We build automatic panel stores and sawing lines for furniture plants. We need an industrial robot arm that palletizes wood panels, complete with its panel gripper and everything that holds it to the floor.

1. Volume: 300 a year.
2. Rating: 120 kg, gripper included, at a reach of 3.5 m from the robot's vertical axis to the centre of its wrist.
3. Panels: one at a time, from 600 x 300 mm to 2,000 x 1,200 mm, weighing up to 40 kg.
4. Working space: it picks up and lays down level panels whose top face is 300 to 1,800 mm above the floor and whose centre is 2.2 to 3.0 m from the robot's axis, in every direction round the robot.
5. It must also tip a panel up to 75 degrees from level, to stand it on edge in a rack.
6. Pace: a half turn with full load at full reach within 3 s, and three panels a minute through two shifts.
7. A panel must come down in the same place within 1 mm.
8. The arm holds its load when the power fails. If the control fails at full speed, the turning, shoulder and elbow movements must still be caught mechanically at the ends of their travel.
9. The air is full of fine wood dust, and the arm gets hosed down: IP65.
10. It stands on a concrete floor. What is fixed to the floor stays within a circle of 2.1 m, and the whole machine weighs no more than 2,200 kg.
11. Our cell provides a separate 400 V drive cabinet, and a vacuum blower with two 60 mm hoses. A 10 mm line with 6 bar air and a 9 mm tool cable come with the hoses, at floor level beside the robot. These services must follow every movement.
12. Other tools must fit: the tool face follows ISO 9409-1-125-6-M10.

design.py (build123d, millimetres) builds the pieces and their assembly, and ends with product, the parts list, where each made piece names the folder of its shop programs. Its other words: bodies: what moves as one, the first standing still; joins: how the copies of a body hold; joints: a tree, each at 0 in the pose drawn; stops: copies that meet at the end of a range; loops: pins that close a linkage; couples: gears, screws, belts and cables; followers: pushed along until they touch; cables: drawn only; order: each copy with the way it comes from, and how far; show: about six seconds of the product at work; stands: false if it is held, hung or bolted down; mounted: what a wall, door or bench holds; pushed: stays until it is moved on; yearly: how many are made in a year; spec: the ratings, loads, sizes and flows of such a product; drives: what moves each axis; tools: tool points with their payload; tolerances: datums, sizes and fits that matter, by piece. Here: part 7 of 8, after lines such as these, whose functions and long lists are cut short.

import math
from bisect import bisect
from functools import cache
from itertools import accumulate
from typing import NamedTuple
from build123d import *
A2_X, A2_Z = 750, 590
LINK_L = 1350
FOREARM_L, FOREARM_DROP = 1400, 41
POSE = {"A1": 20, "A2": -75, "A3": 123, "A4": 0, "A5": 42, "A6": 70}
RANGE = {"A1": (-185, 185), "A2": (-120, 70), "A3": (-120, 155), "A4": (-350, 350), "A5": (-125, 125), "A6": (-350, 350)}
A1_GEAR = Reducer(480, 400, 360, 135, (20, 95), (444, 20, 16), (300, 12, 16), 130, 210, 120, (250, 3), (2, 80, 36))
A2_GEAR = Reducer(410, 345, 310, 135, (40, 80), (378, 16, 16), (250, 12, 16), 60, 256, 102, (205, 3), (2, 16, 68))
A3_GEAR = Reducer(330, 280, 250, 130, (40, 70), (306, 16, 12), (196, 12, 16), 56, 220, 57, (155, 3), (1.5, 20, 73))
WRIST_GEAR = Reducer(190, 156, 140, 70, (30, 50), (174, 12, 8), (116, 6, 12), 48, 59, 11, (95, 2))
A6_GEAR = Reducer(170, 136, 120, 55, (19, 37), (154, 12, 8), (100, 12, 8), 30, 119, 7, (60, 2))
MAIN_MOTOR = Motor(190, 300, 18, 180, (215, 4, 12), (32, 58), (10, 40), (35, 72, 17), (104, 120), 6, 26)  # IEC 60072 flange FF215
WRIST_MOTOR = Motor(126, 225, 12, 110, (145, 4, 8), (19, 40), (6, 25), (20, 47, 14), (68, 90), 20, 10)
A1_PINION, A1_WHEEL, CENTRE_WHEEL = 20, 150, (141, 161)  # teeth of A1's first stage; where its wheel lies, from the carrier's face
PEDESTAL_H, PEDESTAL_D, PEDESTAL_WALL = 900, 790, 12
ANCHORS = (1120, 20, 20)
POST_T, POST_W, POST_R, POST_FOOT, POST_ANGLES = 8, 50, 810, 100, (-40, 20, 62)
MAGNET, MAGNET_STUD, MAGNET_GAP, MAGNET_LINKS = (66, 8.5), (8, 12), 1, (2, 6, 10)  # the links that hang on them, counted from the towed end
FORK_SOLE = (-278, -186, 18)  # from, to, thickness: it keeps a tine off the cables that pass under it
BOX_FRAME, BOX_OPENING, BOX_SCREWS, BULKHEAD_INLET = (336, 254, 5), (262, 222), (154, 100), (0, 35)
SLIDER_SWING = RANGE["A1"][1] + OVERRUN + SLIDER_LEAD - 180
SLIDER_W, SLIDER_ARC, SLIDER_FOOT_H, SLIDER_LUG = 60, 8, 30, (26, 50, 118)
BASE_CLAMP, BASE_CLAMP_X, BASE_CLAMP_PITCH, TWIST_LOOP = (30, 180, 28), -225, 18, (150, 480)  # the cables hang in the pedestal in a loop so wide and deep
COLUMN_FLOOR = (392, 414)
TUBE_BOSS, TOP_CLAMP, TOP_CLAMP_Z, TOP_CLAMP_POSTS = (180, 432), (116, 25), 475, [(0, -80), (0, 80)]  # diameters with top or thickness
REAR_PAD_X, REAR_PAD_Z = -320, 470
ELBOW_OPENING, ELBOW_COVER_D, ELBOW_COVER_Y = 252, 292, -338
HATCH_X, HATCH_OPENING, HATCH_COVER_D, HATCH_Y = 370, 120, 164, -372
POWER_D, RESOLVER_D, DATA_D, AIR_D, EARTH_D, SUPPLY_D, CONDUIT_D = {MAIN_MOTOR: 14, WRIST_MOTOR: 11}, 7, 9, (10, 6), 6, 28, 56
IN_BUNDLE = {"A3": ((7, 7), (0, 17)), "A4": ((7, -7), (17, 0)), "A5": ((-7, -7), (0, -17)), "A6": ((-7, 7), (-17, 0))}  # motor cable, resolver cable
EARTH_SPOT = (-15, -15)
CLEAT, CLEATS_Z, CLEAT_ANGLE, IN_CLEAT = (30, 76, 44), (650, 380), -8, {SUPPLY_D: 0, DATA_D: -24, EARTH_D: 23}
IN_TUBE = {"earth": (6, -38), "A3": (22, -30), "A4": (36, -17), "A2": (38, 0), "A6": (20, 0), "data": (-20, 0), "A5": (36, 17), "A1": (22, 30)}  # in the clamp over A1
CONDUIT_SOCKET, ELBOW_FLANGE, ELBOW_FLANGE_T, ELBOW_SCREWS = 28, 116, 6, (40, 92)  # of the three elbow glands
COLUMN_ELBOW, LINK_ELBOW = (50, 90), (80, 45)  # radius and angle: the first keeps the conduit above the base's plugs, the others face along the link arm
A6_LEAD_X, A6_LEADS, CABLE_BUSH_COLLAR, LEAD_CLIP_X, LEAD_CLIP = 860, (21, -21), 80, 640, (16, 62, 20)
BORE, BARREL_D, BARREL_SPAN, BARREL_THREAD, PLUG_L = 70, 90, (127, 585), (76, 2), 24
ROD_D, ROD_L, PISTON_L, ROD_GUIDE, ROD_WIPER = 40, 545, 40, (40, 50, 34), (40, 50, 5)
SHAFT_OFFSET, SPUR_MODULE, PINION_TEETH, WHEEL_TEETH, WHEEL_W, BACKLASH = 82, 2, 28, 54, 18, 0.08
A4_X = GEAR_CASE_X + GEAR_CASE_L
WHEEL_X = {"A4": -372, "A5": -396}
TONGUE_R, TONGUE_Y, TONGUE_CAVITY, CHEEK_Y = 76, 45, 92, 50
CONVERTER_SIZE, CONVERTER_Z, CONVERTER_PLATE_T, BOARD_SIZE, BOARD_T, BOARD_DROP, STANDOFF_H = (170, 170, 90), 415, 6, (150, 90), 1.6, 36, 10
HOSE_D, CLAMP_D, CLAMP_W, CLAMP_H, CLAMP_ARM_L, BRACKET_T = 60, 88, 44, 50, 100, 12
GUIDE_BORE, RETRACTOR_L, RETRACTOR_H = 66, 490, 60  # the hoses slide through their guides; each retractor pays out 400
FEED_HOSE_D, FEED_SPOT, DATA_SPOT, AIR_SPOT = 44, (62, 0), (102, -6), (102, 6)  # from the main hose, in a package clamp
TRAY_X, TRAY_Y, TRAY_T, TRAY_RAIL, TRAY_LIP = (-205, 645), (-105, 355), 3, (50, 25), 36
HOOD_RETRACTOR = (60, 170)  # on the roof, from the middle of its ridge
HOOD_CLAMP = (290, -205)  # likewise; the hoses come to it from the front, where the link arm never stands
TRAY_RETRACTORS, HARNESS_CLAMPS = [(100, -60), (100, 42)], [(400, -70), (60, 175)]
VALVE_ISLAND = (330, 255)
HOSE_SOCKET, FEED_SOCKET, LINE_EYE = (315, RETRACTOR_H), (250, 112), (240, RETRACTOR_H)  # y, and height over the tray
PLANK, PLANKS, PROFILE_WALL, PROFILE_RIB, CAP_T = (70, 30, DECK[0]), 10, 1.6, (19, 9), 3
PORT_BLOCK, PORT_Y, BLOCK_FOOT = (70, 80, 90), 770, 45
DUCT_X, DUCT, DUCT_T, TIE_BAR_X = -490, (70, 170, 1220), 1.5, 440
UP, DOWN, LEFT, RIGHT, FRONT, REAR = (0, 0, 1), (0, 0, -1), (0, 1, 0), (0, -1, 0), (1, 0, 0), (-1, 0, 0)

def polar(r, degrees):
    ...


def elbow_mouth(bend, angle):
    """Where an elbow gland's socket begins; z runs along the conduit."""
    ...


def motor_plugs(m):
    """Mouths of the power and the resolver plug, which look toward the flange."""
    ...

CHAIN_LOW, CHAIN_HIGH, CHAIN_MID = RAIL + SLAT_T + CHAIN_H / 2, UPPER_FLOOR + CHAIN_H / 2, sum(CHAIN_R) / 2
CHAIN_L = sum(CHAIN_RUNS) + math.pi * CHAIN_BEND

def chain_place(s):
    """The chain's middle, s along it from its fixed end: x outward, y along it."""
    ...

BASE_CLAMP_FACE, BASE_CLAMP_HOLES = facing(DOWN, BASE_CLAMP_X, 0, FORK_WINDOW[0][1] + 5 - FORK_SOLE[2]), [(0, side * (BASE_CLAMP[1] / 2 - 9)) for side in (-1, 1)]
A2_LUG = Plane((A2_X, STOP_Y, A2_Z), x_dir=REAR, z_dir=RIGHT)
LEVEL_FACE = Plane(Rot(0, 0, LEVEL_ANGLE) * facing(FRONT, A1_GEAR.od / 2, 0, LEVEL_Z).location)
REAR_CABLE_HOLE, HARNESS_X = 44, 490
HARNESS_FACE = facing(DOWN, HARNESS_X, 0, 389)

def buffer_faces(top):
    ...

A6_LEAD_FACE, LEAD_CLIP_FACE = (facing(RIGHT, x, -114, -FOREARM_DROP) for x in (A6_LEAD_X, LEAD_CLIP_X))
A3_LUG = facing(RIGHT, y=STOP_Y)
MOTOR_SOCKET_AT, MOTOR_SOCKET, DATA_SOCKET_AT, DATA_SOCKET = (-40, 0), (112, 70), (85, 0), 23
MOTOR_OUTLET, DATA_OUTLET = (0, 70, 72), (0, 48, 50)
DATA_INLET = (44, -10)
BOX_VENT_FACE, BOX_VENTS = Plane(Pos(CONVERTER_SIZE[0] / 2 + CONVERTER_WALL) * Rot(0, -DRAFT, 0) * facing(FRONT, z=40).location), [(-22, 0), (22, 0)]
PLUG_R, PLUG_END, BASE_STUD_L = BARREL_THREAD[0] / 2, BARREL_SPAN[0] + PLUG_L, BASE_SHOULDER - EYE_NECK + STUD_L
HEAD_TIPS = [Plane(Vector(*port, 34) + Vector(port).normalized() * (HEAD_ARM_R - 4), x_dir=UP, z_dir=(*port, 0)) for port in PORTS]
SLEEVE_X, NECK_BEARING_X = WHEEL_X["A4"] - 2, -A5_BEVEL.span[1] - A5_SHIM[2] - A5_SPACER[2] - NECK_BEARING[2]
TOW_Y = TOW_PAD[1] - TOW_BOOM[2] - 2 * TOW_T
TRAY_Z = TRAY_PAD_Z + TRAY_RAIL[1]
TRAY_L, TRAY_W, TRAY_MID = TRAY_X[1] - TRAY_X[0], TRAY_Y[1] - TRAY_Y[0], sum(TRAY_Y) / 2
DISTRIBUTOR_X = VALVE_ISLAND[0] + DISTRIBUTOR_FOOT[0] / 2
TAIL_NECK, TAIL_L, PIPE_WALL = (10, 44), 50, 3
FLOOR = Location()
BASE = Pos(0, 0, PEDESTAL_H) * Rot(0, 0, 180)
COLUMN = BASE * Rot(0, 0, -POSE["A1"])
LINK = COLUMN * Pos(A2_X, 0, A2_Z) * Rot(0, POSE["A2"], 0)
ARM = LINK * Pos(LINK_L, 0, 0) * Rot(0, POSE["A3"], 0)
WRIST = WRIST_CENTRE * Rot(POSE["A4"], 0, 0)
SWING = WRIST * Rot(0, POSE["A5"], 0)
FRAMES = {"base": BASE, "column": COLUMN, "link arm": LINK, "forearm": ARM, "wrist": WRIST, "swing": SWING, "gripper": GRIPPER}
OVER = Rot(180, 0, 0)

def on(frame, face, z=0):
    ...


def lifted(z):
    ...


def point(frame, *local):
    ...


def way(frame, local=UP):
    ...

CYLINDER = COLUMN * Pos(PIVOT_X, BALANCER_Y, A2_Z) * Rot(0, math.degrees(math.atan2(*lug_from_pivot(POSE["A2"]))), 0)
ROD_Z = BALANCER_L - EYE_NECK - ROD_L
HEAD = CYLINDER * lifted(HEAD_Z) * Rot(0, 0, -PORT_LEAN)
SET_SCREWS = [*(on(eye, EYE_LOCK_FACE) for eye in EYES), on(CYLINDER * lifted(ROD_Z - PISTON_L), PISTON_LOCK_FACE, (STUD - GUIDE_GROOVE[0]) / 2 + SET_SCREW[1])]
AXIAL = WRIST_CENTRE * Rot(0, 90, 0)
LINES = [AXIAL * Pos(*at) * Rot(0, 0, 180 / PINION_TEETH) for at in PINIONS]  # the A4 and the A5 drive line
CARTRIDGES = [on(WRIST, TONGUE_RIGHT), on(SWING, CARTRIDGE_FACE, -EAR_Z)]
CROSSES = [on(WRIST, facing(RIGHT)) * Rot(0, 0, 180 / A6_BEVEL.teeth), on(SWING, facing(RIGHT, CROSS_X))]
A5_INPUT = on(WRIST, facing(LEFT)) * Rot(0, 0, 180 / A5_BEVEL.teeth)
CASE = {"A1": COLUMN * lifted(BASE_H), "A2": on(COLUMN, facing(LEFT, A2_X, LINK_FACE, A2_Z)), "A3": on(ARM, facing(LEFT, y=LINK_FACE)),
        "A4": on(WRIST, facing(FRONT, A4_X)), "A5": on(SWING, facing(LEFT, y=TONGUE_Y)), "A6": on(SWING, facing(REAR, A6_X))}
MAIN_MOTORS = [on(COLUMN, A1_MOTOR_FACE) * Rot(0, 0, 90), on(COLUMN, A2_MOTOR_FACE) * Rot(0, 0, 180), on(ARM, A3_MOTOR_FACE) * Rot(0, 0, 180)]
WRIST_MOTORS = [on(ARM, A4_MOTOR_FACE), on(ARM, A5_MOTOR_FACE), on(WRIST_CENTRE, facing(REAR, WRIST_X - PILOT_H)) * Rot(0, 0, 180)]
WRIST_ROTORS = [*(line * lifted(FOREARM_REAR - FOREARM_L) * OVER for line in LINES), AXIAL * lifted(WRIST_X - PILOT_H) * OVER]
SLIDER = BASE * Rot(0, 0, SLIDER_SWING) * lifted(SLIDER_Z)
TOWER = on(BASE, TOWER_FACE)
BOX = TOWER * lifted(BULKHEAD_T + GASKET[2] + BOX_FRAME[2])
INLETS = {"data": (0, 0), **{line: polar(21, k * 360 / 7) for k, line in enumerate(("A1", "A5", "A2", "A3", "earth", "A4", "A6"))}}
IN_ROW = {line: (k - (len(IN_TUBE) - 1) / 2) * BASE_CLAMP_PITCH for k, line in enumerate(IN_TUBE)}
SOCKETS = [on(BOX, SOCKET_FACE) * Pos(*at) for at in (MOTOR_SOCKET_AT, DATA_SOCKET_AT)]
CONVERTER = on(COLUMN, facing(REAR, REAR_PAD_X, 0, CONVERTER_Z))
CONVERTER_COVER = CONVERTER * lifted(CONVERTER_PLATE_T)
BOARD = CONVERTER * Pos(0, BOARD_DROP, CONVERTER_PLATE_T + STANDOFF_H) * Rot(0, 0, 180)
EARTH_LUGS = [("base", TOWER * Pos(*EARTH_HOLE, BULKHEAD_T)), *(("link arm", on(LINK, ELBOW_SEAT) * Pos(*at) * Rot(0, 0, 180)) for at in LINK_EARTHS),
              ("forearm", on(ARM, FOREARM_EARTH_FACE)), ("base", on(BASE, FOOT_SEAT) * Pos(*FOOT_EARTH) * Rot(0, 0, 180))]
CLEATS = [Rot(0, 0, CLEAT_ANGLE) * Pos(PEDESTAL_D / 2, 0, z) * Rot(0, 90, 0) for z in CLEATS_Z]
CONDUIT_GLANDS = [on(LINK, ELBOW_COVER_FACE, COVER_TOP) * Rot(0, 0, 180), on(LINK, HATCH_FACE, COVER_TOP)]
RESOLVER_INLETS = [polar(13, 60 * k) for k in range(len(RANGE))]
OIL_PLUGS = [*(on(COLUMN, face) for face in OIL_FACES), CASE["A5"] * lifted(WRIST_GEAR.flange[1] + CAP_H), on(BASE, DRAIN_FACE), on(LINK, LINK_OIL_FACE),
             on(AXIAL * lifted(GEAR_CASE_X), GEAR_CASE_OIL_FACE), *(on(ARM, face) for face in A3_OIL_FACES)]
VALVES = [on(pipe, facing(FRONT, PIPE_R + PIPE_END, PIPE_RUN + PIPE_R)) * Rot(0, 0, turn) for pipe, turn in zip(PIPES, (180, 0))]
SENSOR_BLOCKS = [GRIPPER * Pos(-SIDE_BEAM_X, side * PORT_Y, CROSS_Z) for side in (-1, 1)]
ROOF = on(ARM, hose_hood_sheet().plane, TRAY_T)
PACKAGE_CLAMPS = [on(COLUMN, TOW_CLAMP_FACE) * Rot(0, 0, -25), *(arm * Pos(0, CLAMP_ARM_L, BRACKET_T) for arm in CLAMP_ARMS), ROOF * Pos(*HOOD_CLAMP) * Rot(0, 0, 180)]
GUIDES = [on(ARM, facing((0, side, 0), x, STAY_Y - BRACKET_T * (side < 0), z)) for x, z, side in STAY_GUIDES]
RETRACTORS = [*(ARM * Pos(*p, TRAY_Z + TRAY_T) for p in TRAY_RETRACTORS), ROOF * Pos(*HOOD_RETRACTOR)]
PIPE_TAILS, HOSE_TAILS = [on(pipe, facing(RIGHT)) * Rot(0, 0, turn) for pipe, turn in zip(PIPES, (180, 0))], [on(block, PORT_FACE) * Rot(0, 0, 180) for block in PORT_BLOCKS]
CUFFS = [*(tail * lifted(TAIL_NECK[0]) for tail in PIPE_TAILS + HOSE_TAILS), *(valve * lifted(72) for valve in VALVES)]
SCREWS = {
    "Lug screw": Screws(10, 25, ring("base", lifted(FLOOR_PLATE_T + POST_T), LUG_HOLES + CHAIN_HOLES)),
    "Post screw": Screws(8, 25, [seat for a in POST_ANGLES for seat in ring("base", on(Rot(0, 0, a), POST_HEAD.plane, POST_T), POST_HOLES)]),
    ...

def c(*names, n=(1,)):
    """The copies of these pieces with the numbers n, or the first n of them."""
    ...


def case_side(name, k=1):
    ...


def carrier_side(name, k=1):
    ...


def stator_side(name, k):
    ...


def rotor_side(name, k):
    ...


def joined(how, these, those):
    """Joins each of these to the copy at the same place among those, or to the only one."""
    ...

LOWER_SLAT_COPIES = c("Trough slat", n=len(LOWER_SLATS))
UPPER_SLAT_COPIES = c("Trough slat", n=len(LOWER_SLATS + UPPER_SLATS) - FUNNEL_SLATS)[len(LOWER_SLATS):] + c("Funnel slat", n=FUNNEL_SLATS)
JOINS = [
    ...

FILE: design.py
    *joined("press", c("Wrist diamond pin"), c("Gear case")), *joined("press", ["Wrist diamond pin-2", "Coupling seal-1", *c("Pinion seal", n=2)], c("Motor plate")),
    *joined("press", c("A6 cable bush"), c("Forearm")), *joined("press", c("Cross seal", n=2), c("Bearing cartridge", "Eared cartridge")),
    *joined("press", c("Cover nut", n=8), c("Elbow cover", "Hatch cover", n=[1] * 4)),
    *joined("press", c("Socket nut", n=8), c("Connector box")), *joined("press", c("Hood nut", n=6), c("Hose tray")),
    *joined("press", c("Pinion bearing inner ring", n=4), c("A4 pinion", "A5 pinion", n=[1, 1])),
    *joined("press", c("A4 spur wheel"), c("A4 input shaft")),
    *joined("press", c("A5 spur wheel", "A5 bevel gear", "A5 spacer", "Neck bearing inner ring", "Tube bearing inner ring") + c("A6 needle bearing", n=2), c("A5 hollow shaft")),
    *joined("press", ["A5 bevel gear-2", "A6 drive bevel gear-1", *c("A6 bevel gear", n=3)], ["A5 input shaft-1", "A6 shaft-1", *c("Cross shaft", n=2), "A6 input shaft-1"]),
    *joined("press", c("A6 shaft", "Coupling bearing inner ring"), c("A6 coupling")), *joined("press", c("Timing pulley", n=2), c("Cross shaft", n=2)),
    *joined("press", c("Cross bearing inner ring", n=4), c("Cross shaft", n=[1, 1, 2, 2])),
    *joined("clamp", c("Hose clamp", n=2), c("Vacuum pipe", n=2)), *joined("clamp", c("Hose cuff", n=len(CUFFS)), c("Pipe tail", "Hose tail", "Vacuum valve", n=2)),
    *joined("clamp", c("Plug-in coupling", "Clamp coupling", "Clamp coupling", n=2), c("Wrist motor rotor", n=2) + c("Shaft hub", n=[2, 4]) + c("A4 pinion", "A5 pinion")),
    *joined("snap", c("Grommet", "Resolver grommet"), c("Bulkhead", "Converter plate")),
    # The anchors are bonded into the floor and their nuts clamp the plates
    *joined("glue", c("Floor anchor", n=ANCHORS[1]), c("Floor plate")), *joined("glue", c("Post anchor", n=3), c("Trough post", n=3)),
    # retaining compound holds the cable tube and seals A1's oil along it
    *joined("glue", c("Cable tube"), c("Base")),
    # elastic sealant closes the vacuum chambers and holds the end caps
    *(join for other in c("Deck rim", "Vacuum beam", n=2) for join in joined("glue", c("Deck plank", n=PLANKS), [other])), *joined("glue", c("Centre beam cap", n=2), c("Centre beam")),
    *joined("glue", c("Hose tail", "Pipe tail", "Vacuum pipe", n=2), c("Port block", "Vacuum pipe", "Vacuum valve", n=2)), *joined("glue", c("Sensor block", "Port block", n=2), c("Vacuum beam", n=[1, 1, 2, 2])),
    *joined("glue", c("Side beam cap", n=4), c("Vacuum beam", n=[1, 1, 2, 2])), *joined("glue", c("Cross beam cap", n=10), c("Cross beam", n=[1, 1, 2, 2, 3, 3, 4, 4]) + c("Tie bar", n=[1, 1])),
]


# ================================================================ joints and drives
def hinge(name, parent, child, frame, axis=UP):
    travel = {"range": [end - POSE[name] for end in RANGE[name]]} if name in RANGE else {}
    return {"name": name, "type": "hinge", "on": parent, "moves": child, "at": point(frame), "axis": way(frame, axis), **travel}


STROKE = [PLUG_END + PISTON_L - ROD_Z, BARREL_SPAN[1] - ROD_Z]
JOINTS = [
    hinge("A1", "base", "column", CASE["A1"] * lifted(A1_GEAR.thick / 2), DOWN), hinge("A2", "column", "link arm", CASE["A2"] * lifted(A2_GEAR.thick / 2)), hinge("A3", "link arm", "forearm", CASE["A3"] * lifted(A3_GEAR.thick / 2)),
    hinge("A4", "forearm", "wrist", CASE["A4"] * lifted(WRIST_GEAR.thick / 2)), hinge("A5", "wrist", "swing", CASE["A5"] * lifted(WRIST_GEAR.thick / 2)), hinge("A6", "swing", "gripper", CASE["A6"] * lifted(A6_GEAR.thick / 2), DOWN),
    {**hinge("stop slider", "base", "stop slider", SLIDER * lifted(SLIDER_FOOT_H / 2), DOWN), "range": [0, 2 * SLIDER_SWING]},
    {**hinge("balancer swing", "column", "balancer cylinder", CYLINDER, LEFT), "range": [-10, 8]},
    {"name": "balancer stroke", "type": "slide", "on": "balancer cylinder", "moves": "balancer rod", "at": point(HEAD), "axis": way(CYLINDER), "range": STROKE},
    *(hinge(name, parent, name, frame) for name, parent, frame in (
        ("A1 centre gear", "column", COLUMN * lifted(COLUMN_FLOOR[0])), ("A1 rotor", "column", MAIN_MOTORS[0]), ("A2 rotor", "column", MAIN_MOTORS[1]), ("A3 rotor", "forearm", MAIN_MOTORS[2]),
        ("A4 rotor", "forearm", LINES[0] * lifted(WHEEL_X["A4"])), ("A4 input", "forearm", AXIAL * lifted(A4_X)),
        ("A5 rotor with A4", "forearm", WRIST_ROTORS[1] * OVER), ("A5 rotor", "A5 rotor with A4", WRIST_ROTORS[1] * OVER), ("A5 hollow shaft", "wrist", AXIAL * lifted(NECK_BEARING_X)), ("A5 input", "wrist", A5_INPUT * lifted(TONGUE_Y)),
        ("A6 rotor with A4", "forearm", WRIST_ROTORS[2] * OVER), ("A6 rotor", "A6 rotor with A4", WRIST_ROTORS[2] * OVER),
        ("A6 inner cross shaft", "wrist", CARTRIDGES[0]), ("A6 outer cross shaft", "swing", CARTRIDGES[1]), ("A6 input", "swing", CASE["A6"] * OVER))),
]
SPUR_RATIO = WHEEL_TEETH / PINION_TEETH
COUPLES = [
    {"follows": "A1 centre gear", "drive": "A1", "ratio": A1_GEAR.ratio * A1_PINION / A1_WHEEL, "between": c("A1 centre gear", "A1 crankshaft"), "unit": True},
    {"follows": "A1 rotor", "drive": "A1 centre gear", "ratio": -A1_WHEEL / A1_PINION, "between": c("A1 input gear", "A1 centre gear"), "unit": True},
    {"follows": "A2 rotor", "drive": "A2", "ratio": A2_GEAR.ratio, "between": c("A2 input gear", "A2 crankshaft"), "unit": True},
    {"follows": "A3 rotor", "drive": "A3", "ratio": -A3_GEAR.ratio, "between": c("A3 input gear", "A3 crankshaft"), "unit": True},
    {"follows": "A4 input", "drive": "A4", "ratio": WRIST_GEAR.ratio + 1, "between": c("A4 input shaft", "Wrist reducer case"), "unit": True},
    {"follows": "A4 rotor", "drive": "A4 input", "ratio": -SPUR_RATIO, "between": c("A4 pinion", "A4 spur wheel")},
    {"follows": "A5 input", "drive": "A5", "ratio": WRIST_GEAR.ratio + 1, "between": ["A5 input shaft-1", "Wrist reducer case-2"], "unit": True},
    {"follows": "A5 hollow shaft", "drive": "A5 input", "ratio": 1, "between": c("A5 bevel gear", n=2)},
    {"follows": "A5 rotor", "drive": "A5 hollow shaft", "ratio": -SPUR_RATIO, "between": c("A5 pinion", "A5 spur wheel")},
    {"follows": "A5 rotor with A4", "drive": "A4", "ratio": -SPUR_RATIO, "between": c("A5 pinion", "A5 spur wheel")},
    {"follows": "A6 input", "drive": "A6", "ratio": -A6_GEAR.ratio, "between": c("A6 input shaft", "A6 reducer carrier"), "unit": True},
    {"follows": "A6 outer cross shaft", "drive": "A6 input", "ratio": -1, "between": c("A6 bevel gear", n=[2, 3])},
    {"follows": "A6 inner cross shaft", "drive": "A6 outer cross shaft", "between": c("Timing pulley", n=2), "belt": "Timing belt-1"},
    {"follows": "A6 rotor", "drive": "A6 inner cross shaft", "ratio": 1, "between": c("A6 drive bevel gear", "A6 bevel gear")},
    {"follows": "A6 rotor with A4", "drive": "A4", "ratio": 1, "between": c("A6 drive bevel gear", "A6 bevel gear")},
]
# "rated" is carried all day at working speeds; "speed" is reached in short moves
DRIVES = [{"joint": joint, "by": c(f"{motor} motor stator", f"{motor} motor rotor", n=[k]), "rated": rated, "peak": peak, "speed": speed, "brake": True, **coupled} for joint, motor, k, rated, peak, speed, coupled in (
    ("A1", "Main", 1, 5000, 12500, 90, {}), ("A2", "Main", 2, 6900, 17000, 105, {}), ("A3", "Main", 3, 4900, 12000, 114, {}),
    ("A4", "Wrist", 1, 800, 2000, 180, {}), ("A5", "Wrist", 2, 780, 2000, 175, {"with": "A4"}), ("A6", "Wrist", 3, 600, 1400, 220, {"with": "A4"}))]


# ================================================================ cables and hoses
# Hoses bend at 3 diameters or more, and conduits that a joint flexes at 3.5. Between two clamps or glands the whole loop shares the joint's turn and has the length for its whole range
def via(body_name, at, toward, offset=(0, 0), across=LEFT, frame=None):
    """A point of a cable's way in its body's coordinates; offset is its place in a bundle."""
    frame, toward = frame or FRAMES[body_name], Vector(toward).normalized()
    side = toward.cross(Vector(across)).normalized()
    return [body_name, point(frame, *(Vector(at) + side.cross(toward) * offset[0] + side * offset[1])), way(frame, toward)]


def at_piece(body_name, place, at=(0, 0, 0), toward=FRONT, offset=(0, 0)):
    return via(body_name, at, toward, offset, UP if toward == FRONT or toward == LEFT else LEFT, place)


def u_turn(body_name, start, end, frame=None):
    """Half a circle from start to end, whose crown points to the rear."""
    middle, spoke = (Vector(start) + Vector(end)) / 2, (Vector(start) - Vector(end)) / 2
    crown = Vector(REAR) * spoke.length
    return [via(body_name, middle + spoke * cos + crown * sin, crown * cos - spoke * sin, across=spoke.cross(crown), frame=frame) for cos, sin in (polar(1, angle) for angle in range(0, 181, 20))]


def backward(points):
    return [[name, at, [-v for v in toward]] for name, at, toward in points[::-1]]


def cable(d, *points, finish="black rubber"):
    return {"d": d, "finish": finish, "through": list(points)}


MOTORS = dict(zip(RANGE, [(MAIN_MOTOR, place) for place in MAIN_MOTORS] + [(WRIST_MOTOR, place) for place in WRIST_MOTORS]))
TAN, GREEN_YELLOW = "#c9a583 plastic", "#9ab520 plastic"
BOARD_PLUGS = {axis: (22 * k - 55, -32) for k, axis in enumerate(RANGE)}
DATA_PLUG, PLUG_H = (-44, 32), 11


def across_a1(line):
    """Through the bulkhead to the clamp under the rear fork-lift pocket, down into the pedestal, and up A1's axis to the column's clamp: a metre hangs free to twist."""
    (x, y), row, (wide, deep), z = IN_TUBE[line], IN_ROW[line], TWIST_LOOP, BASE_CLAMP_FACE.origin.Z - BASE_CLAMP[2] / 2
    u, v = 0.8 * x - 10, 0.8 * y
    return [at_piece("base", TOWER * Pos(*BULKHEAD_INLET), (*INLETS[line], 0), DOWN), *(via("base", (along, row, z), FRONT) for along in (FORK_SOLE[0], BASE_CLAMP_X + BASE_CLAMP[0] / 2)),
            via("base", (-wide, row, 0), DOWN), via("base", (-wide - u, v, -deep), DOWN), via("base", (-wide / 2, v, -deep - wide / 2 - u), FRONT), via("base", (u, v, -deep), UP),
            via("column", (u, v, COLUMN_FLOOR[1]), UP), *(via("column", (x, y, TOP_CLAMP_Z + up), UP) for up in (0, TOP_CLAMP[1]))]


def from_socket(line):
    x, y = IN_TUBE[line]
    return [at_piece("base", SOCKETS[0], (y, x - 28, -14), DOWN), *across_a1(line)]


def to_cabinet(d):
    """Down the pedestal by its two cleats, inside the tow arm's sweep, and away along the floor."""
    y, floor = IN_CLEAT[d], CLEATS_Z[1] - d / 2
    return [*(at_piece("base", cleat, (x, y, CLEAT[2] / 2)) for cleat, x in zip(CLEATS, (-CLEAT[0], CLEAT[0]))),
            at_piece("base", CLEATS[1], (floor - 90, y, 200), (0.6, 0, 1)), at_piece("base", CLEATS[1], (floor, y, 440), UP)]


def from_plug(socket, outlet, y):
    return [at_piece("base", socket, outlet, LEFT), via("base", (-600, y, 30), (0.5, 0, -1)), via("base", (-490, 30 + y / 2, -70), (1, 0.2 - y / 200, -0.9))]


def out_of_gland(k, spot):
    """Outward through one of the link arm's glands: its flange, the end of its bend, and its mouth."""
    mouth = CONDUIT_GLANDS[k] * elbow_mouth(*LINK_ELBOW)
    return [via("link arm", (0, 0, z), UP, spot, FRONT, frame) for frame, z in ((CONDUIT_GLANDS[k], 0), (mouth, 0), (mouth, CONDUIT_SOCKET))]


def round_a2(spot=(0, 0)):
    """The harness's conduit from the elbow under the column, over the hub, to the gland on the link arm's hatch."""
    bend = COLUMN_ELBOW[0]
    return [via("column", (HARNESS_X, -bend - CONDUIT_SOCKET, HARNESS_FACE.origin.Z - bend), RIGHT, spot, DOWN), via("column", (580, -380, 360), (0.8, -1, 0.4), spot, (-0.4, 0, -1)),
            via("link arm", (150, -540, -10), (0.9, 0.1, 0.1), spot, UP), *backward(out_of_gland(1, spot[::-1]))[:1]]


def in_link_arm(spot=(0, 0)):
    """From gland to gland. A straight conduit between the middle points keeps the cables off the casting."""
    return [via("link arm", (HATCH_X, HATCH_Y + 5, 0), LEFT, spot, UP), via("link arm", (470, -275, 0), FRONT, spot, UP),
            via("link arm", (1265, -258, 0), FRONT, spot, RIGHT), via("link arm", (LINK_L, ELBOW_COVER_Y + 5, 0), RIGHT, spot, REAR)]


def to_link_arm(spot):
    """Past the A1 motor, out through the elbow and round A2."""
    z, bend = HARNESS_FACE.origin.Z, COLUMN_ELBOW[0]
    return [via("column", (130, -120, 580), FRONT, spot), via("column", (250, -116, 570), (1, 0.1, -0.15), spot), via("column", (410, -45, 520), (1, 0.5, -0.5), spot),
            *(via("column", (HARNESS_X, 0, z + up), DOWN, spot) for up in (16, 0)), via("column", (HARNESS_X, -bend, z - bend), RIGHT, spot, DOWN),
            *round_a2(spot), *backward(out_of_gland(1, spot[::-1]))[1:]]


def into_lug(k):
    name, place = EARTH_LUGS[k]
    return via(name, (24, 0, 4.5), REAR, frame=place)


def round_a3(spot=(0, 0)):
    """The conduit from the gland on the elbow cover, in a loop ahead of the link arm, through the two clamps under the tray."""
    first, second = ((*p, TRAY_Z - CLAMP_H) for p in HARNESS_CLAMPS)
    loop = [((0, -630, 180), (0.7, -1, 0.5)), ((220, -740, 250), (1, 0, 0.1)), ((420, -660, 240), (0.7, 0.7, -0.1)), ((500, -400, 190), (-0.2, 1, -0.2))]
    tail = [(first, LEFT), ((325, 105, 145), (-1, 1, -0.05)), ((150, 175, 150), (-1, 0, 0.05)), (second, REAR), ((-20, 172, 150), REAR)]
    return [out_of_gland(0, spot)[-1], *(via("forearm", at, toward, spot, UP) for at, toward in loop + tail)]


def to_board(axis):
    hole = RESOLVER_INLETS[list(RANGE).index(axis)]
    return [via("column", (-150, -10, 475), REAR, hole), via("column", (REAR_PAD_X - 8, 0, REAR_PAD_Z), REAR, hole),
            at_piece("column", BOARD, (BOARD_PLUGS[axis][0] / 2, 25, 52), (BOARD_PLUGS[axis][0] / 100, -1, 0.01)), at_piece("column", BOARD, (*BOARD_PLUGS[axis], PLUG_H), DOWN)]


def to_motor(axis, lead):
    """From the column's well to a motor's power plug (lead 0) or resolver plug (lead 1)."""
    m, place = MOTORS[axis]
    plug = at_piece("column" if axis in ("A1", "A2") else "forearm", place, motor_plugs(m)[lead], UP)
    if axis == "A1":
        return [via("column", (110, 122, 530), (1, 0, 0.2)) if lead else via("column", (55, 85, 570), (1, 1, 1)), plug]
    if axis == "A2":
        z = 618 + 14 * lead
        return [via("column", (130, -108, z), FRONT), via("column", (250, -104, z), (1, 0.1, 0)), via("column", (400, -40, z - 20), (1, 0.6, -0.1)), via("column", (641, 110, A2_Z + 64 * lead - 32), LEFT, across=UP), plug]
    spot = IN_BUNDLE[axis][lead]
    trunk = [*to_link_arm(spot), *in_link_arm(spot), *out_of_gland(0, spot)[:-1]]
    if axis == "A6":  # its leads leave the conduit by a branch behind the first clamp
        y, z = A6_LEAD_FACE.origin.Y, A6_LEADS[lead] - FOREARM_DROP
        return [*trunk, *round_a3(spot)[:6], via("forearm", (470, 10 - 14 * lead, 135), (1, 0, -0.2)), via("forearm", (550, -110, z + 90), (0.4, -0.6, -0.7)),
                via("forearm", (LEAD_CLIP_X, y - LEAD_CLIP[2] / 2, z), FRONT), via("forearm", (A6_LEAD_X - 42, -161, z), FRONT), via("forearm", (A6_LEAD_X, y + 4, z), LEFT, across=UP), plug]
    trunk += round_a3(spot)
    if axis == "A3":
        return [*trunk, via("forearm", (-115 - 16 * lead, 150, 85 - 60 * lead), DOWN), plug]
    z = 41 if axis == "A4" else -123
    return [*trunk, via("forearm", (-165, 150 + 14 * lead + (12 if axis == "A4" else -14), z + 70), (-0.6 if axis == "A4" else -0.2, 0, -0.6)), plug]


CONDUIT = [via("column", (*IN_TUBE["data"], TOP_CLAMP_Z + TOP_CLAMP[1]), UP), via("column", (-50, 20, 640), (-0.5, 0.2, 0.9)), via("column", (-170, 70, 740), (-1, 0.4, 0.3)), via("column", (-340, 130, 710), (-1, 0.3, -0.7)),
           via("column", (-430, 150, 600), (-0.5, 0, -1))]
DATA_CABLE = [at_piece("base", SOCKETS[1], (0, 0, -14), DOWN), *across_a1("data"), *CONDUIT[1:],
              at_piece("column", CONVERTER, (*DATA_INLET, CONVERTER_SIZE[2] + 30), DOWN), at_piece("column", CONVERTER, (*DATA_INLET, CONVERTER_SIZE[2] - 5), DOWN),
              at_piece("column", BOARD, (*DATA_PLUG, PLUG_H), DOWN)]


def in_chain(x):
    return [via("base", (x, 0, 0), LEFT, across=UP, frame=chain_place(CHAIN_L * k / 20)) for k in range(21)]


def up_the_arm(x, spot):
    """From the chain's end by the clamps of tow arm and link arm, in a loop over each joint, to the clamp on the hood; spot is the place beside the main hose."""
    if any(spot):  # under A2 the feed hose hangs higher, and the two lines are tied to it
        bow, beside = [((480, -800, 30), (0.8, 0, 0.3)), ((710, -740, 240), (0.3, 0.3, 0.9)), ((670, -640, 530), (-0.5, 0.5, 1))], (spot[0] - FEED_SPOT[0], spot[1])
    else:
        bow, beside = [((480, -730, -40), (0.9, 0.1, 0.1)), ((750, -650, 180), (0.3, 0.3, 1)), ((700, -580, 500), (-0.6, 0.4, 0.9))], spot
    # Over A3 the bundle rolls from beside the link arm to above the roof: place, heading, and the side on which the feed hose lies
    loop = [((-130, -420, 170), (0.4, -0.2, 0.9), (-0.5, -0.9, 0)), ((20, -530, 330), (0.8, -0.8, 0.4), (-0.7, -0.5, 0.5)), ((390, -650, 390), (1, 0.3, 0), (0.2, -0.6, 0.8)),
            ((600, -420, 400), (0.2, 1, 0.1), (0.3, -0.1, 1)), ((530, -170, 410), (-0.7, 0.8, 0), (0.1, 0.1, 1))]
    clamps = [at_piece(name, clamp, (0, 0, CLAMP_H), offset=spot) for name, clamp in zip(("column", "link arm", "link arm", "forearm"), PACKAGE_CLAMPS)]
    return [["column", *in_chain(x)[-1][1:]], *u_turn("column", (-130, -CHAIN_MID - x, CHAIN_HIGH - PEDESTAL_H), (-130, TOW_Y - CLAMP_H - spot[0], 145 - spot[1])), clamps[0],
            *(via("column", at, toward, beside, RIGHT) for at, toward in bow), *clamps[1:3], *(via("forearm", at, toward, spot, side) for at, toward, side in loop), clamps[3]]


def on_roof(x, spot):
    """Behind the hood's clamp, in line with it."""
    return at_piece("forearm", PACKAGE_CLAMPS[3], (HOOD_CLAMP[0] - x, 0, CLAMP_H), offset=spot)


def through_retractor(k, guide):
    """From a retractor's carriage through its own guide and one on the stay."""
    return [*(at_piece("forearm", RETRACTORS[k], (x, 0, RETRACTOR_H)) for x in (-CLAMP_W / 2, RETRACTOR_L + CLAMP_W)), at_piece("forearm", GUIDES[guide], (0, 0, CLAMP_H))]


def reserve_loop(start, k, aside=0, up=0):
    """From the distributor back, round and forward to a retractor; the bend rolls forward as the wrist draws on it."""
    (x, end), z = TRAY_RETRACTORS[k], TRAY_Z + TRAY_T + RETRACTOR_H
    start += aside
    return [via("forearm", (DISTRIBUTOR_X, start, z + up), REAR), *u_turn("forearm", (x - 40, start, z + up), (x - 40, end, z))]


TOOL_CONDUIT_Y = 200  # where it opens into the gripper's duct

TOOL_CONDUIT = [*through_retractor(1, 0), via("gripper", (-50, 120, 300), (0.3, 0.9, -1)), via("gripper", (-110, 260, 110), (-0.9, 0.5, -0.9)), via("gripper", (-260, 270, 10), (-0.9, -0.2, -0.3)),
                via("gripper", (-420, TOOL_CONDUIT_Y, -10), (-1, -0.7, -0.1))]
ROOF_LOOP = u_turn("forearm", (HOOD_RETRACTOR[0] - 40, HOOD_CLAMP[1], CLAMP_H), (HOOD_RETRACTOR[0] - 40, HOOD_RETRACTOR[1], RETRACTOR_H), ROOF)
FEED_Z = TRAY_Z + TRAY_T + FEED_SOCKET[1]
CABLES = [
    *(cable(POWER_D[m], *from_socket(axis), *to_motor(axis, 0)) for axis, (m, _) in MOTORS.items()),
    *(cable(RESOLVER_D, *backward(to_motor(axis, 1)), via("column", (-10, 95 if axis == "A1" else -95, 540), (-1, -0.4 if axis == "A1" else 0.4, 0), (0, 8 * k - 20)), *to_board(axis)) for k, axis in enumerate(RANGE)),
    cable(SUPPLY_D, *from_plug(SOCKETS[0], MOTOR_OUTLET, MOTOR_SOCKET_AT[0]), *to_cabinet(SUPPLY_D)), cable(DATA_D, *from_plug(SOCKETS[1], DATA_OUTLET, DATA_SOCKET_AT[0]), *to_cabinet(DATA_D)),
    cable(EARTH_D, *backward([into_lug(4)]), via("base", (-355, 298, 38), (-1, -0.1, -0.1)), via("base", (-398, 280, -15), (-0.3, -0.4, -1)), via("base", (-455, 70, -130), (0, -0.7, -1)), *to_cabinet(EARTH_D), finish=GREEN_YELLOW),
    cable(EARTH_D, at_piece("base", SOCKETS[0], (46, -24, -14), DOWN), at_piece(*EARTH_LUGS[0], (52, 20, 40), DOWN), into_lug(0), finish=GREEN_YELLOW),
    cable(EARTH_D, *from_socket("earth"), *to_link_arm(EARTH_SPOT), *in_link_arm(EARTH_SPOT)[:2], via("link arm", (1150, -260, 0), FRONT, EARTH_SPOT, RIGHT),
          via("link arm", (1290, -240, 66), FRONT), into_lug(1), finish=GREEN_YELLOW),
    cable(EARTH_D, *backward([into_lug(2)]), via("link arm", (1290, -240, -66), REAR), via("link arm", (1225, -243, -35), UP), *in_link_arm(EARTH_SPOT)[2:], *out_of_gland(0, EARTH_SPOT)[:-1], *round_a3(EARTH_SPOT),
          via("forearm", (-150, 140, 50), (-0.6, -0.2, -0.8)), into_lug(3), finish=GREEN_YELLOW),
    cable(DATA_D, *DATA_CABLE), cable(CONDUIT_D, *CONDUIT, finish="#3a3a40 plastic"), cable(HOSE_D, *round_a2()), cable(CONDUIT_D, *in_link_arm()[1:3]), cable(HOSE_D, *round_a3()),
    # Vacuum, from the plant's blower at the chain's fixed end: one hose over the hood and one through it, each to a pipe, valve and port of the gripper
    cable(HOSE_D, *in_chain(-45), finish=TAN), cable(HOSE_D, *in_chain(35), finish=TAN),
    cable(HOSE_D, *up_the_arm(-45, (0, 0)), *ROOF_LOOP, *through_retractor(2, 2),  # the loop behind the ridge is its reserve
          via("gripper", (-390, 10, 400), (-0.5, -0.9, -0.8)), via("gripper", (-430, -80, 220), (0, -0.1, -1)), via("gripper", (-410, -30, 40), (0.2, 0.7, -0.9)), at_piece("gripper", PIPE_TAILS[1], (0, 0, TAIL_NECK[1] - 8), DOWN)),
    cable(FEED_HOSE_D, *up_the_arm(35, FEED_SPOT), *u_turn("forearm", (-70, TRAY_MID + HOOD_CLAMP[1], 520), (-70, FEED_SOCKET[0], FEED_Z)), via("forearm", (DISTRIBUTOR_X, FEED_SOCKET[0], FEED_Z), FRONT)),
    cable(HOSE_D, *reserve_loop(HOSE_SOCKET[0], 0), *through_retractor(0, 1), via("gripper", (-260, 220, 340), (-0.1, 0.1, -1)), at_piece("gripper", PIPE_TAILS[0], (0, 0, TAIL_NECK[1] - 8), DOWN)),
    *(cable(HOSE_D, at_piece("gripper", valve, (0, 0, 98), UP), at_piece("gripper", tail, (0, 0, TAIL_NECK[1] - 8), DOWN), finish=TAN) for valve, tail in zip(VALVES, HOSE_TAILS)),
    # Tool cable and 6 bar pilot air: through the chain to the valve island, and from there by a loop in the hood and a conduit to each valve and sensor block of the gripper
    *(cable(d, *in_chain(x)[:-1], *up_the_arm(x, spot), on_roof(-110, spot), via("forearm", (-305 + aside, 80, 420), (0, 0.8, -0.6)), via("forearm", (-250 + aside, 240 + aside, 195), (0.7, 0.4, -0.6)),
            via("forearm", (60, VALVE_ISLAND[1] + 35 + aside, 160), FRONT), via("forearm", (VALVE_ISLAND[0] - 85, VALVE_ISLAND[1] + 30 + aside, 174), FRONT)) for d, x, spot, aside in ((DATA_D, 85, DATA_SPOT, 0), (AIR_D[0], 100, AIR_SPOT, 13))),
    cable(HOSE_D, *TOOL_CONDUIT),
    *(cable(d, via("forearm", (VALVE_ISLAND[0] + 85, VALVE_ISLAND[1] + side * (10 + 20 * k), TRAY_Z - 22 + up), FRONT),
            *(via("forearm", (x, LINE_EYE[0] + side * (3 + 6 * k), z + up), toward) for x, z, toward in ((TRAY_X[1], TRAY_Z - 30, FRONT), (TRAY_X[1] + 45, TRAY_Z + 14, UP), (TRAY_X[1], TRAY_Z + LINE_EYE[1], REAR))),
            *reserve_loop(LINE_EYE[0], 1, side * (3 + 6 * k), up - 4), *TOOL_CONDUIT, via("gripper", (DUCT_X + 10 * k, TOOL_CONDUIT_Y + side * 260, up - 100), (0, side, 0), across=UP),
            via("gripper", (DUCT_X + 10 * k, side * DUCT[2] / 2, up - 100), (0, side, 0), across=UP), *end)
      for d, up in ((RESOLVER_D, 0), (AIR_D[1], 8)) for side, valve, block in zip((-1, 1), VALVES, SENSOR_BLOCKS) for k, end in enumerate((
          [via("gripper", (-590, side * (PORT_Y - 50), up - 140), (0, side, -0.5), across=UP), at_piece("gripper", block, (-280, 0, 15 + up))],
          [via("gripper", (-330, side * (PORT_Y - 20), up - 15), (1, 0.3 * side, 0)), at_piece("gripper", valve, (0, 58 + up, 8), UP)]))),
]


# ================================================================ order of assembly
def put(copies, frame=FLOOR, local=UP, travel=150):
    return {"put": copies, "from": way(frame, local), "travel": travel}


def led_in(copies, frame, *moves):
    """In by several straight moves, given from its place outward."""
    return {"put": copies, "path": [list((frame * Pos(*move)).position - frame.position) for move in moves]}


def sprung(copies):
    """Rings, opened or squeezed into their grooves."""
    return {"put": copies, "in_place": "opened"}


def tighten(name, numbers=None, beyond=5):
    _, length, places = SCREWS[name]
    numbers = numbers or range(1, len(places) + 1)
    return put(c(name, n=numbers), places[numbers[0] - 1][1], UP, length + beyond)


def group(name, first, *steps):
    return {"group": name, "steps": [{"put": first}, *steps]}


def bearing(name, *numbers):
    return c(f"{name} bearing inner ring", f"{name} bearing outer ring", n=numbers)


def reducer(name, k=1):
    return case_side(name, k) + carrier_side(name, k)


def motor(name, k):
    return stator_side(name, k) + rotor_side(name, k)


def four(k):
    return range(4 * k - 3, 4 * k + 1)


def main_motor_steps(k):
    return [group(f"A{k} motor", motor("Main", k), put(c(f"A{k} input gear"), MAIN_MOTORS[k - 1], DOWN, 70)), put([f"@A{k} motor"], MAIN_MOTORS[k - 1], UP, 400), tighten("Main motor screw", four(k))]


def buffer_steps(frame, lug, first):
    return [put([f"Buffer-{k}"], on(frame, face), UP, 20) for k, face in enumerate(buffer_faces(lug), first)]


def cartridge_steps(k):
    shaft = CROSSES[k - 1]
    return [group(f"cross drive {k}", c(("Bearing cartridge", "Eared cartridge")[k - 1]), put([f"Cross seal-{k}"], shaft, DOWN, 20),
                  group(f"cross shaft {k}", [f"Cross shaft-{k}"], put(bearing("Cross", 2 * k - 1), shaft, DOWN, 30), put([f"Cross shim-{3 * k - 2}"], shaft, DOWN, 30),
                        put([f"A6 key-{2 * k + 1}"], shaft, FRONT, 40), put([f"A6 bevel gear-{k}"], shaft, DOWN, 30)),
                  put([f"@cross shaft {k}"], shaft, DOWN, 90), put(bearing("Cross", 2 * k), shaft, UP, 45),  # a fitting sleeve takes the key seat past the seal
                  *(put([f"Cross shim-{3 * k - back}"], shaft, UP, 35) for back in (1, 0)), put([f"A6 key-{2 * k + 2}"], shaft, FRONT, 40)),
            put([f"@cross drive {k}"], shaft, UP, 90), tighten("Cartridge screw", ((1, 2, 3, 4), (5, 6))[k - 1])]


def drive_line_steps(k):
    return [group(f"drive shaft {k}", [f"Drive tube-{k}"], put([f"Shaft hub-{2 * k - 1}"], AXIAL, DOWN, 40), put([f"Shaft hub-{2 * k}"], AXIAL, UP, 40),
                  put(c("Hub key", n=[2 * k - 1, 2 * k]), LINES[k - 1], FRONT, 20), put([f"Coupling plug-{k}"], AXIAL, DOWN, 40), put([f"Clamp coupling-{k}"], AXIAL, UP, 40)),
            put([f"@drive shaft {k}"], AXIAL, DOWN, 220)]


def wrist_motor_steps(k):
    return [group(f"A{k + 3} motor", motor("Wrist", k), put([f"Plug-in coupling-{k}"], AXIAL, UP, 40)), put([f"@A{k + 3} motor"], AXIAL, DOWN, 80), tighten("Wrist motor screw", four(k))]


def cap_steps(name, count, frame):
    return [put(c(name, n=range(first, count + 1, 2)), frame, side, 20) for first, side in ((1, RIGHT), (2, LEFT))]


ORDER = [
    {"put": c("Floor plate")}, put(c("Pedestal tube")), put(c("Top plate")), put(c("Cable cleat", n=2), CLEATS[0], UP, 20), put(c("Floor anchor", n=ANCHORS[1])), put(c("Locating pin", "Diamond pin")),
    group("lower trough", c("Lower rail"), put(c("Rail lug", n=3)), put(LOWER_SLAT_COPIES)), put(["@lower trough"], travel=1000), tighten("Lug screw", (1, 2, 3)),
    group("upper trough", c("Upper rail"), put(c("Post head", n=3), local=DOWN), put(UPPER_SLAT_COPIES), put(c("Trough post", n=3), local=DOWN),
          *(step for k, a in enumerate(POST_ANGLES, 1) for step in (tighten("Post screw", (2 * k - 1, 2 * k)), put(c("Post nut", n=(2 * k - 1, 2 * k)), Rot(0, 0, a), LEFT, 12)))),
    put(["@upper trough"], Rot(0, 0, POST_ANGLES[1]), FRONT, 900), put(c("Post anchor", n=3), travel=40),
    {"put": c("Rotary energy chain", "Chain end link"), "in_place": "threaded"}, tighten("Lug screw", (4, 5)),

    group("turret", c("Column"), put(c("Cable tube seal"), local=DOWN), put(c("A1 buffer"), COLUMN, FRONT, 90), tighten("Buffer screw"),
          group("centre gear", c("A1 centre gear"), put(bearing("Centre", 1), local=DOWN, travel=20), put(bearing("Centre", 2), travel=20)), put(["@centre gear"], local=DOWN),
          put(reducer("A1"), local=DOWN), tighten("A1 case screw"),
          group("base", c("Base"), put(c("Cable tube")), put(["Oil plug-4"], BASE, RIGHT, 20), put(c("Stop slider")), put(c("Stop keeper")), tighten("Keeper screw"),
                put(c("Tube bush", "Base cable clamp"), local=DOWN, travel=220), tighten("Cable clamp screw", (1, 2))),
          put(["@base"], local=DOWN, travel=260), tighten("A1 carrier screw"), put(["Tube bush-2"], travel=400), put(c("Column cable clamp"), travel=400), tighten("Cable clamp screw", (3, 4))),
    put(["@turret"]), *(step for k in range(1, 9) for step in (put([f"Foot washer-{k}"], travel=40), put([f"Foot bolt-{k}"], travel=100))),
    *buffer_steps(COLUMN, A2_LUG, 1), put(reducer("A2"), COLUMN, RIGHT), tighten("A2 case screw"),
    group("link arm", c("Link arm"), put(["Balancer pin-2", "Oil plug-5"], LINK, RIGHT, 60)), put(["@link arm"], LINK, RIGHT), tighten("A2 carrier screw"),
    put(c("Input seal", "Oil plug"), travel=400), put(c("Input seal", "Oil plug", n=[2]), COLUMN, LEFT, 200), put(c("Zero gauge"), travel=30),
    put(c("Level plug"), on(COLUMN, LEVEL_FACE), UP, 15), *main_motor_steps(1), *main_motor_steps(2),
    group("forearm", c("Forearm"), *buffer_steps(ARM, A3_LUG, 3), put(c("Oil plug", n=[7, 8]), ARM, LEFT, 100),
          put(["Input seal-3"], ARM, RIGHT), put(reducer("A3"), ARM, RIGHT), tighten("A3 case screw")), put(["@forearm"], ARM, LEFT), tighten("A3 carrier screw"),

    group("wrist", c("Gear case"), put(c("Wrist diamond pin"), AXIAL, DOWN, 20), put(bearing("Pinion", 1, 3), AXIAL, DOWN, 110),
          group("hollow shaft", c("A5 hollow shaft"), *(put(copies, AXIAL, UP, 55) for copies in (["A6 needle bearing-1"], ["A6 needle bearing-2"], bearing("Neck", 1), c("A5 spacer"), c("A5 shim"))),
                put(["Hollow shaft key-2"], AXIAL, FRONT, 20)),
          # a block in the bevel room backs each mitre gear while its shaft is pressed home from behind
          group("neck", c("Wrist body"), put(["@hollow shaft"], AXIAL, DOWN, 250), led_in(c("A5 bevel gear"), AXIAL, (0, 0, 20), (0, 100, 0)),
                put(["A5 buffer-1"], WRIST, UP, 20), put(["A5 buffer-2"], WRIST, DOWN, 20), put(reducer("Wrist") + c("A4 input shaft"), AXIAL, DOWN, 170), tighten("A4 case screw")),
          put(["@neck"], AXIAL), tighten("A4 carrier screw"), put(["Oil plug-6"], OIL_PLUGS[5], UP, 20),
          put(c("A4 spur wheel"), AXIAL, DOWN, 90), put(bearing("Tube", 1), AXIAL, DOWN, 70), sprung(c("Bore circlip")), put(c("A5 wheel spacer"), AXIAL, DOWN, 70),
          led_in(c("Hollow shaft key"), AXIAL, (4, 0, 0), (0, 0, -60)), put(c("A5 spur wheel"), AXIAL, DOWN, 60),
          *(step for k, axis in ((1, "A4"), (2, "A5")) for step in (
              group(f"{axis} pinion", c(f"{axis} pinion"), put(bearing("Pinion", 2 * k), AXIAL, DOWN, 80)),
              put([f"@{axis} pinion"], AXIAL, DOWN, 110))),
          group("A6 shaft", c("A6 shaft"), put(c("A6 key"), AXIAL, FRONT, 20), put(c("A6 coupling"), AXIAL, DOWN, 30)), put(["@A6 shaft"], AXIAL, DOWN, 460),
          group("motor plate", c("Motor plate"), put(["Wrist diamond pin-2", *c("Pinion seal", n=2)], AXIAL, DOWN, 20)), put(["@motor plate"], AXIAL, DOWN, 90), tighten("Motor plate screw"),
          put(bearing("Coupling", 1), AXIAL, DOWN, 80), sprung(c("Coupling circlip", "Plate circlip")), put(c("Coupling seal"), AXIAL, DOWN, 70), put(c("Pinion key", n=2), LINES[0], FRONT, 20),
          led_in(c("A6 shim"), AXIAL, (0, 0, 18), (0, 90, 0)), led_in(["A6 key-2"], AXIAL, (4, 0, 0), (0, 0, 20), (0, 90, 0)), led_in(c("A6 drive bevel gear"), AXIAL, (0, 0, 18), (0, 90, 0)),
          put(motor("Wrist", 3), AXIAL, DOWN, 100), tighten("Wrist motor screw", four(3)), *drive_line_steps(1), *drive_line_steps(2)),
    put(["@wrist"], AXIAL, UP, 1120), tighten("Wrist screw"), *wrist_motor_steps(1), *wrist_motor_steps(2), *main_motor_steps(3), put(["Earth lug-4"], ARM, REAR, 250), tighten("Earth screw", [4]),
    put(c("Swing housing"), SWING, FRONT, 220),
    group("A5 reducer", reducer("Wrist", 2) + c("A5 input shaft"), put(["A5 bevel gear-2"], WRIST, RIGHT, 30)), put(["@A5 reducer"], WRIST, LEFT, 90), tighten("A5 carrier screw"),
    put(c("Wrist cap"), WRIST, LEFT, 40), tighten("A5 case screw"), put(["Oil plug-3"], WRIST, LEFT, 20),
    *cartridge_steps(1), *cartridge_steps(2), group("cheek", c("Cheek plate"), put(bearing("Cheek", 1), WRIST, LEFT, 20)), put(["@cheek"], WRIST, RIGHT, 50), put(c("Timing pulley", n=2), WRIST, RIGHT, 40),
    put(c("Timing belt"), WRIST, RIGHT, 40), put(c("Pulley flange", n=2) + c("Tension roller"), WRIST, RIGHT, 40), tighten("Roller screw"),  # the belt goes on slack, and the roller is turned into it
    sprung(c("Pulley circlip", n=2)), put(c("Belt cover"), WRIST, RIGHT, 40), tighten("Belt cover screw"),
    group("A6 reducer", reducer("A6") + c("A6 input shaft"), put(["A6 bevel gear-3"], SWING, REAR, 30)), put(["@A6 reducer"], SWING, FRONT, 60), tighten("A6 case screw"),
    put(c("Tool flange"), SWING, FRONT, 20), tighten("A6 carrier screw"),

    group("tow arm", c("Tow boom"), put(c("Tow flange"), COLUMN, LEFT, 20), put(c("Tow arm"), COLUMN, RIGHT, 20),
          put(c("Hanger strut"), local=DOWN, travel=20), put(c("Chain hanger"), local=DOWN, travel=20), put(c("Chain magnet", n=len(MAGNET_LINKS)), local=DOWN, travel=20)),
    led_in(["@tow arm"], COLUMN, (0, -30, 0), (0, -500, 300)), tighten("Tow arm screw"), tighten("Chain screw"), put(c("Chain nut", n=2), COLUMN, LEFT, 20), put(c("Package clamp"), PACKAGE_CLAMPS[0], UP, 20),
    put(c("Balancer pin"), COLUMN, RIGHT, 60),
    group("counterbalance", c("Cylinder head"), put(c("Cylinder barrel"), CYLINDER, DOWN, 30), put(c("Rod seal"), CYLINDER, UP, 60), put(c("Rod guide bush"), CYLINDER, UP, 50),
          put(c("Rod gland"), CYLINDER, UP, 20), tighten("Gland screw"), put(c("Rod wiper"), CYLINDER, UP, 20),
          group("piston", c("Piston rod"), sprung(c("Piston O-ring")), put(c("Piston"), CYLINDER, DOWN, 50), put(["Stud set screw-3"], SET_SCREWS[2], UP, 30), sprung(c("Piston seal", "Piston guide ring"))),
          put(["@piston"], CYLINDER, DOWN, 700),
          put(c("Cylinder base"), CYLINDER, DOWN, 40), put(c("Cylinder lock nut", "Breather"), CYLINDER, DOWN, 60),
          put(c("Balancer eye"), CYLINDER, DOWN, 50), put(["Balancer eye-2"], CYLINDER, UP, 50), put(bearing("Eye", 1, 2), CYLINDER, RIGHT, 50),
          *(put([f"Stud set screw-{k}"], SET_SCREWS[k - 1], UP, 20) for k in (1, 2)),
          put(c("Accumulator", n=2), CYLINDER, DOWN, 30), put(c("Pressure gauge"), on(HEAD, HEAD_TIPS[1]), UP, 20), put(c("Bursting disc plug"), on(HEAD, HEAD_TIPS[0]), UP, 20)),
    put(["@counterbalance"], COLUMN, RIGHT, 200), put(c("Pin retainer", n=2), COLUMN, RIGHT, 20), tighten("Retainer screw"),

    group("bulkhead", c("Bulkhead"), put(c("Grommet"), BOX, UP, 20)), put(["@bulkhead"], BOX, UP, 20), put(c("Earth lug"), BOX, UP, 20), tighten("Earth screw", [1]),
    group("connector box", c("Connector box"), put(c("Box frame"), BOX, DOWN, 20), put(c("Socket nut", n=8), SOCKETS[0], DOWN, 10), put(c("Motor socket", "Data socket"), SOCKETS[0], UP, 30), tighten("Socket screw")),
    put(c("Box gasket"), BOX, UP, 20), put(["@connector box"], BOX, UP, 60), tighten("Connector box screw"), put(c("Motor plug", "Data plug"), SOCKETS[0], UP, 30), tighten("Plug screw"),
    group("converter plate", c("Converter plate"), put(c("Resolver grommet"), CONVERTER, UP, 20)), put(["@converter plate"], CONVERTER, UP, 90),
    tighten("Converter plate screw"), put(c("Standoff", n=4), CONVERTER, UP, 20), put(c("Resolver board"), CONVERTER, UP, 20), tighten("Board screw"),
    put(c("Converter gasket"), CONVERTER, UP, 90), put(c("Converter cover"), CONVERTER, UP, 90), tighten("Converter cover screw"), put(c("Cable gland"), CONVERTER, UP, 20),
    put(c("Box vent", n=2), on(CONVERTER_COVER, BOX_VENT_FACE), UP, 20), put(["Earth lug-5"], travel=20), tighten("Earth screw", [5]),
    put(c("Conduit elbow"), local=DOWN, travel=20), tighten("Conduit gland screw", four(1), 60), put(c("A6 cable bush", "Lead clip"), ARM, RIGHT, 20), tighten("Lead clip screw"),
    *(group(cover.lower(), c(cover), put(c("Cover nut", n=four(k)), LINK, LEFT, 10)) for k, cover in ((1, "Elbow cover"), (2, "Hatch cover"))),
    put(c("Earth lug", n=[2, 3]), LINK, RIGHT, 30), tighten("Earth screw", [2, 3]), put(c("Elbow gasket", "Hatch gasket"), LINK, RIGHT, 30),
    put(["@elbow cover"], LINK, RIGHT, 30), put(["@hatch cover"], LINK, RIGHT, 30), tighten("Link cover screw"), put(c("Conduit gland", n=2), LINK, RIGHT, 20), tighten("Conduit gland screw", range(5, 13), 60),
    put(c("Clamp arm", n=2), LINK, RIGHT, 30), tighten("Clamp arm screw"), put(c("Package clamp", n=[2, 3]), PACKAGE_CLAMPS[1], UP, 20),
    put(c("Tray rail", n=2), ARM, UP, 30), group("tray", c("Hose tray"), put(c("Hood nut", n=3), ARM, LEFT, 10), put(c("Hood nut", n=[4, 5, 6]), ARM, RIGHT, 10),
                                                 put(c("Hose clamp", n=[3, 4]), ARM, DOWN, 20), put(c("Clamp nut", n=2), ARM, UP, 20)),
    put(["@tray"], ARM, UP, 30), tighten("Tray screw"), tighten("Tray tip screw"), put(c("Hose retractor", n=2), ARM, UP, 60), led_in(c("Clamp nut", n=[3, 4, 5, 6]), ARM, (0, 0, -12), (0, -500, 0)),
    put(c("Hose distributor"), ARM), put(c("Valve island"), ARM, DOWN, 30), tighten("Distributor screw"),
    group("hood", c("Hose hood"), put(["Hose retractor-3", "Package clamp-4"], ROOF, UP, 20), put(c("Clamp nut", n=[7, 8, 9]), ROOF, DOWN, 200)), put(["@hood"], ARM, UP, 200), tighten("Hood screw", (1, 2, 3)), tighten("Hood screw", (4, 5, 6)),
    put(c("Hose stay"), ARM, UP, 30), tighten("Stay screw"), put(c("Hose guide", n=[1, 3]), ARM, LEFT, 20), put(["Hose guide-2"], ARM, RIGHT, 20),

    put(c("Tool pin"), local=DOWN, travel=20), group("adapter", c("Gripper adapter"), put(c("Centring boss"), travel=20)), put(["@adapter"], local=DOWN, travel=30), tighten("Tool screw"),
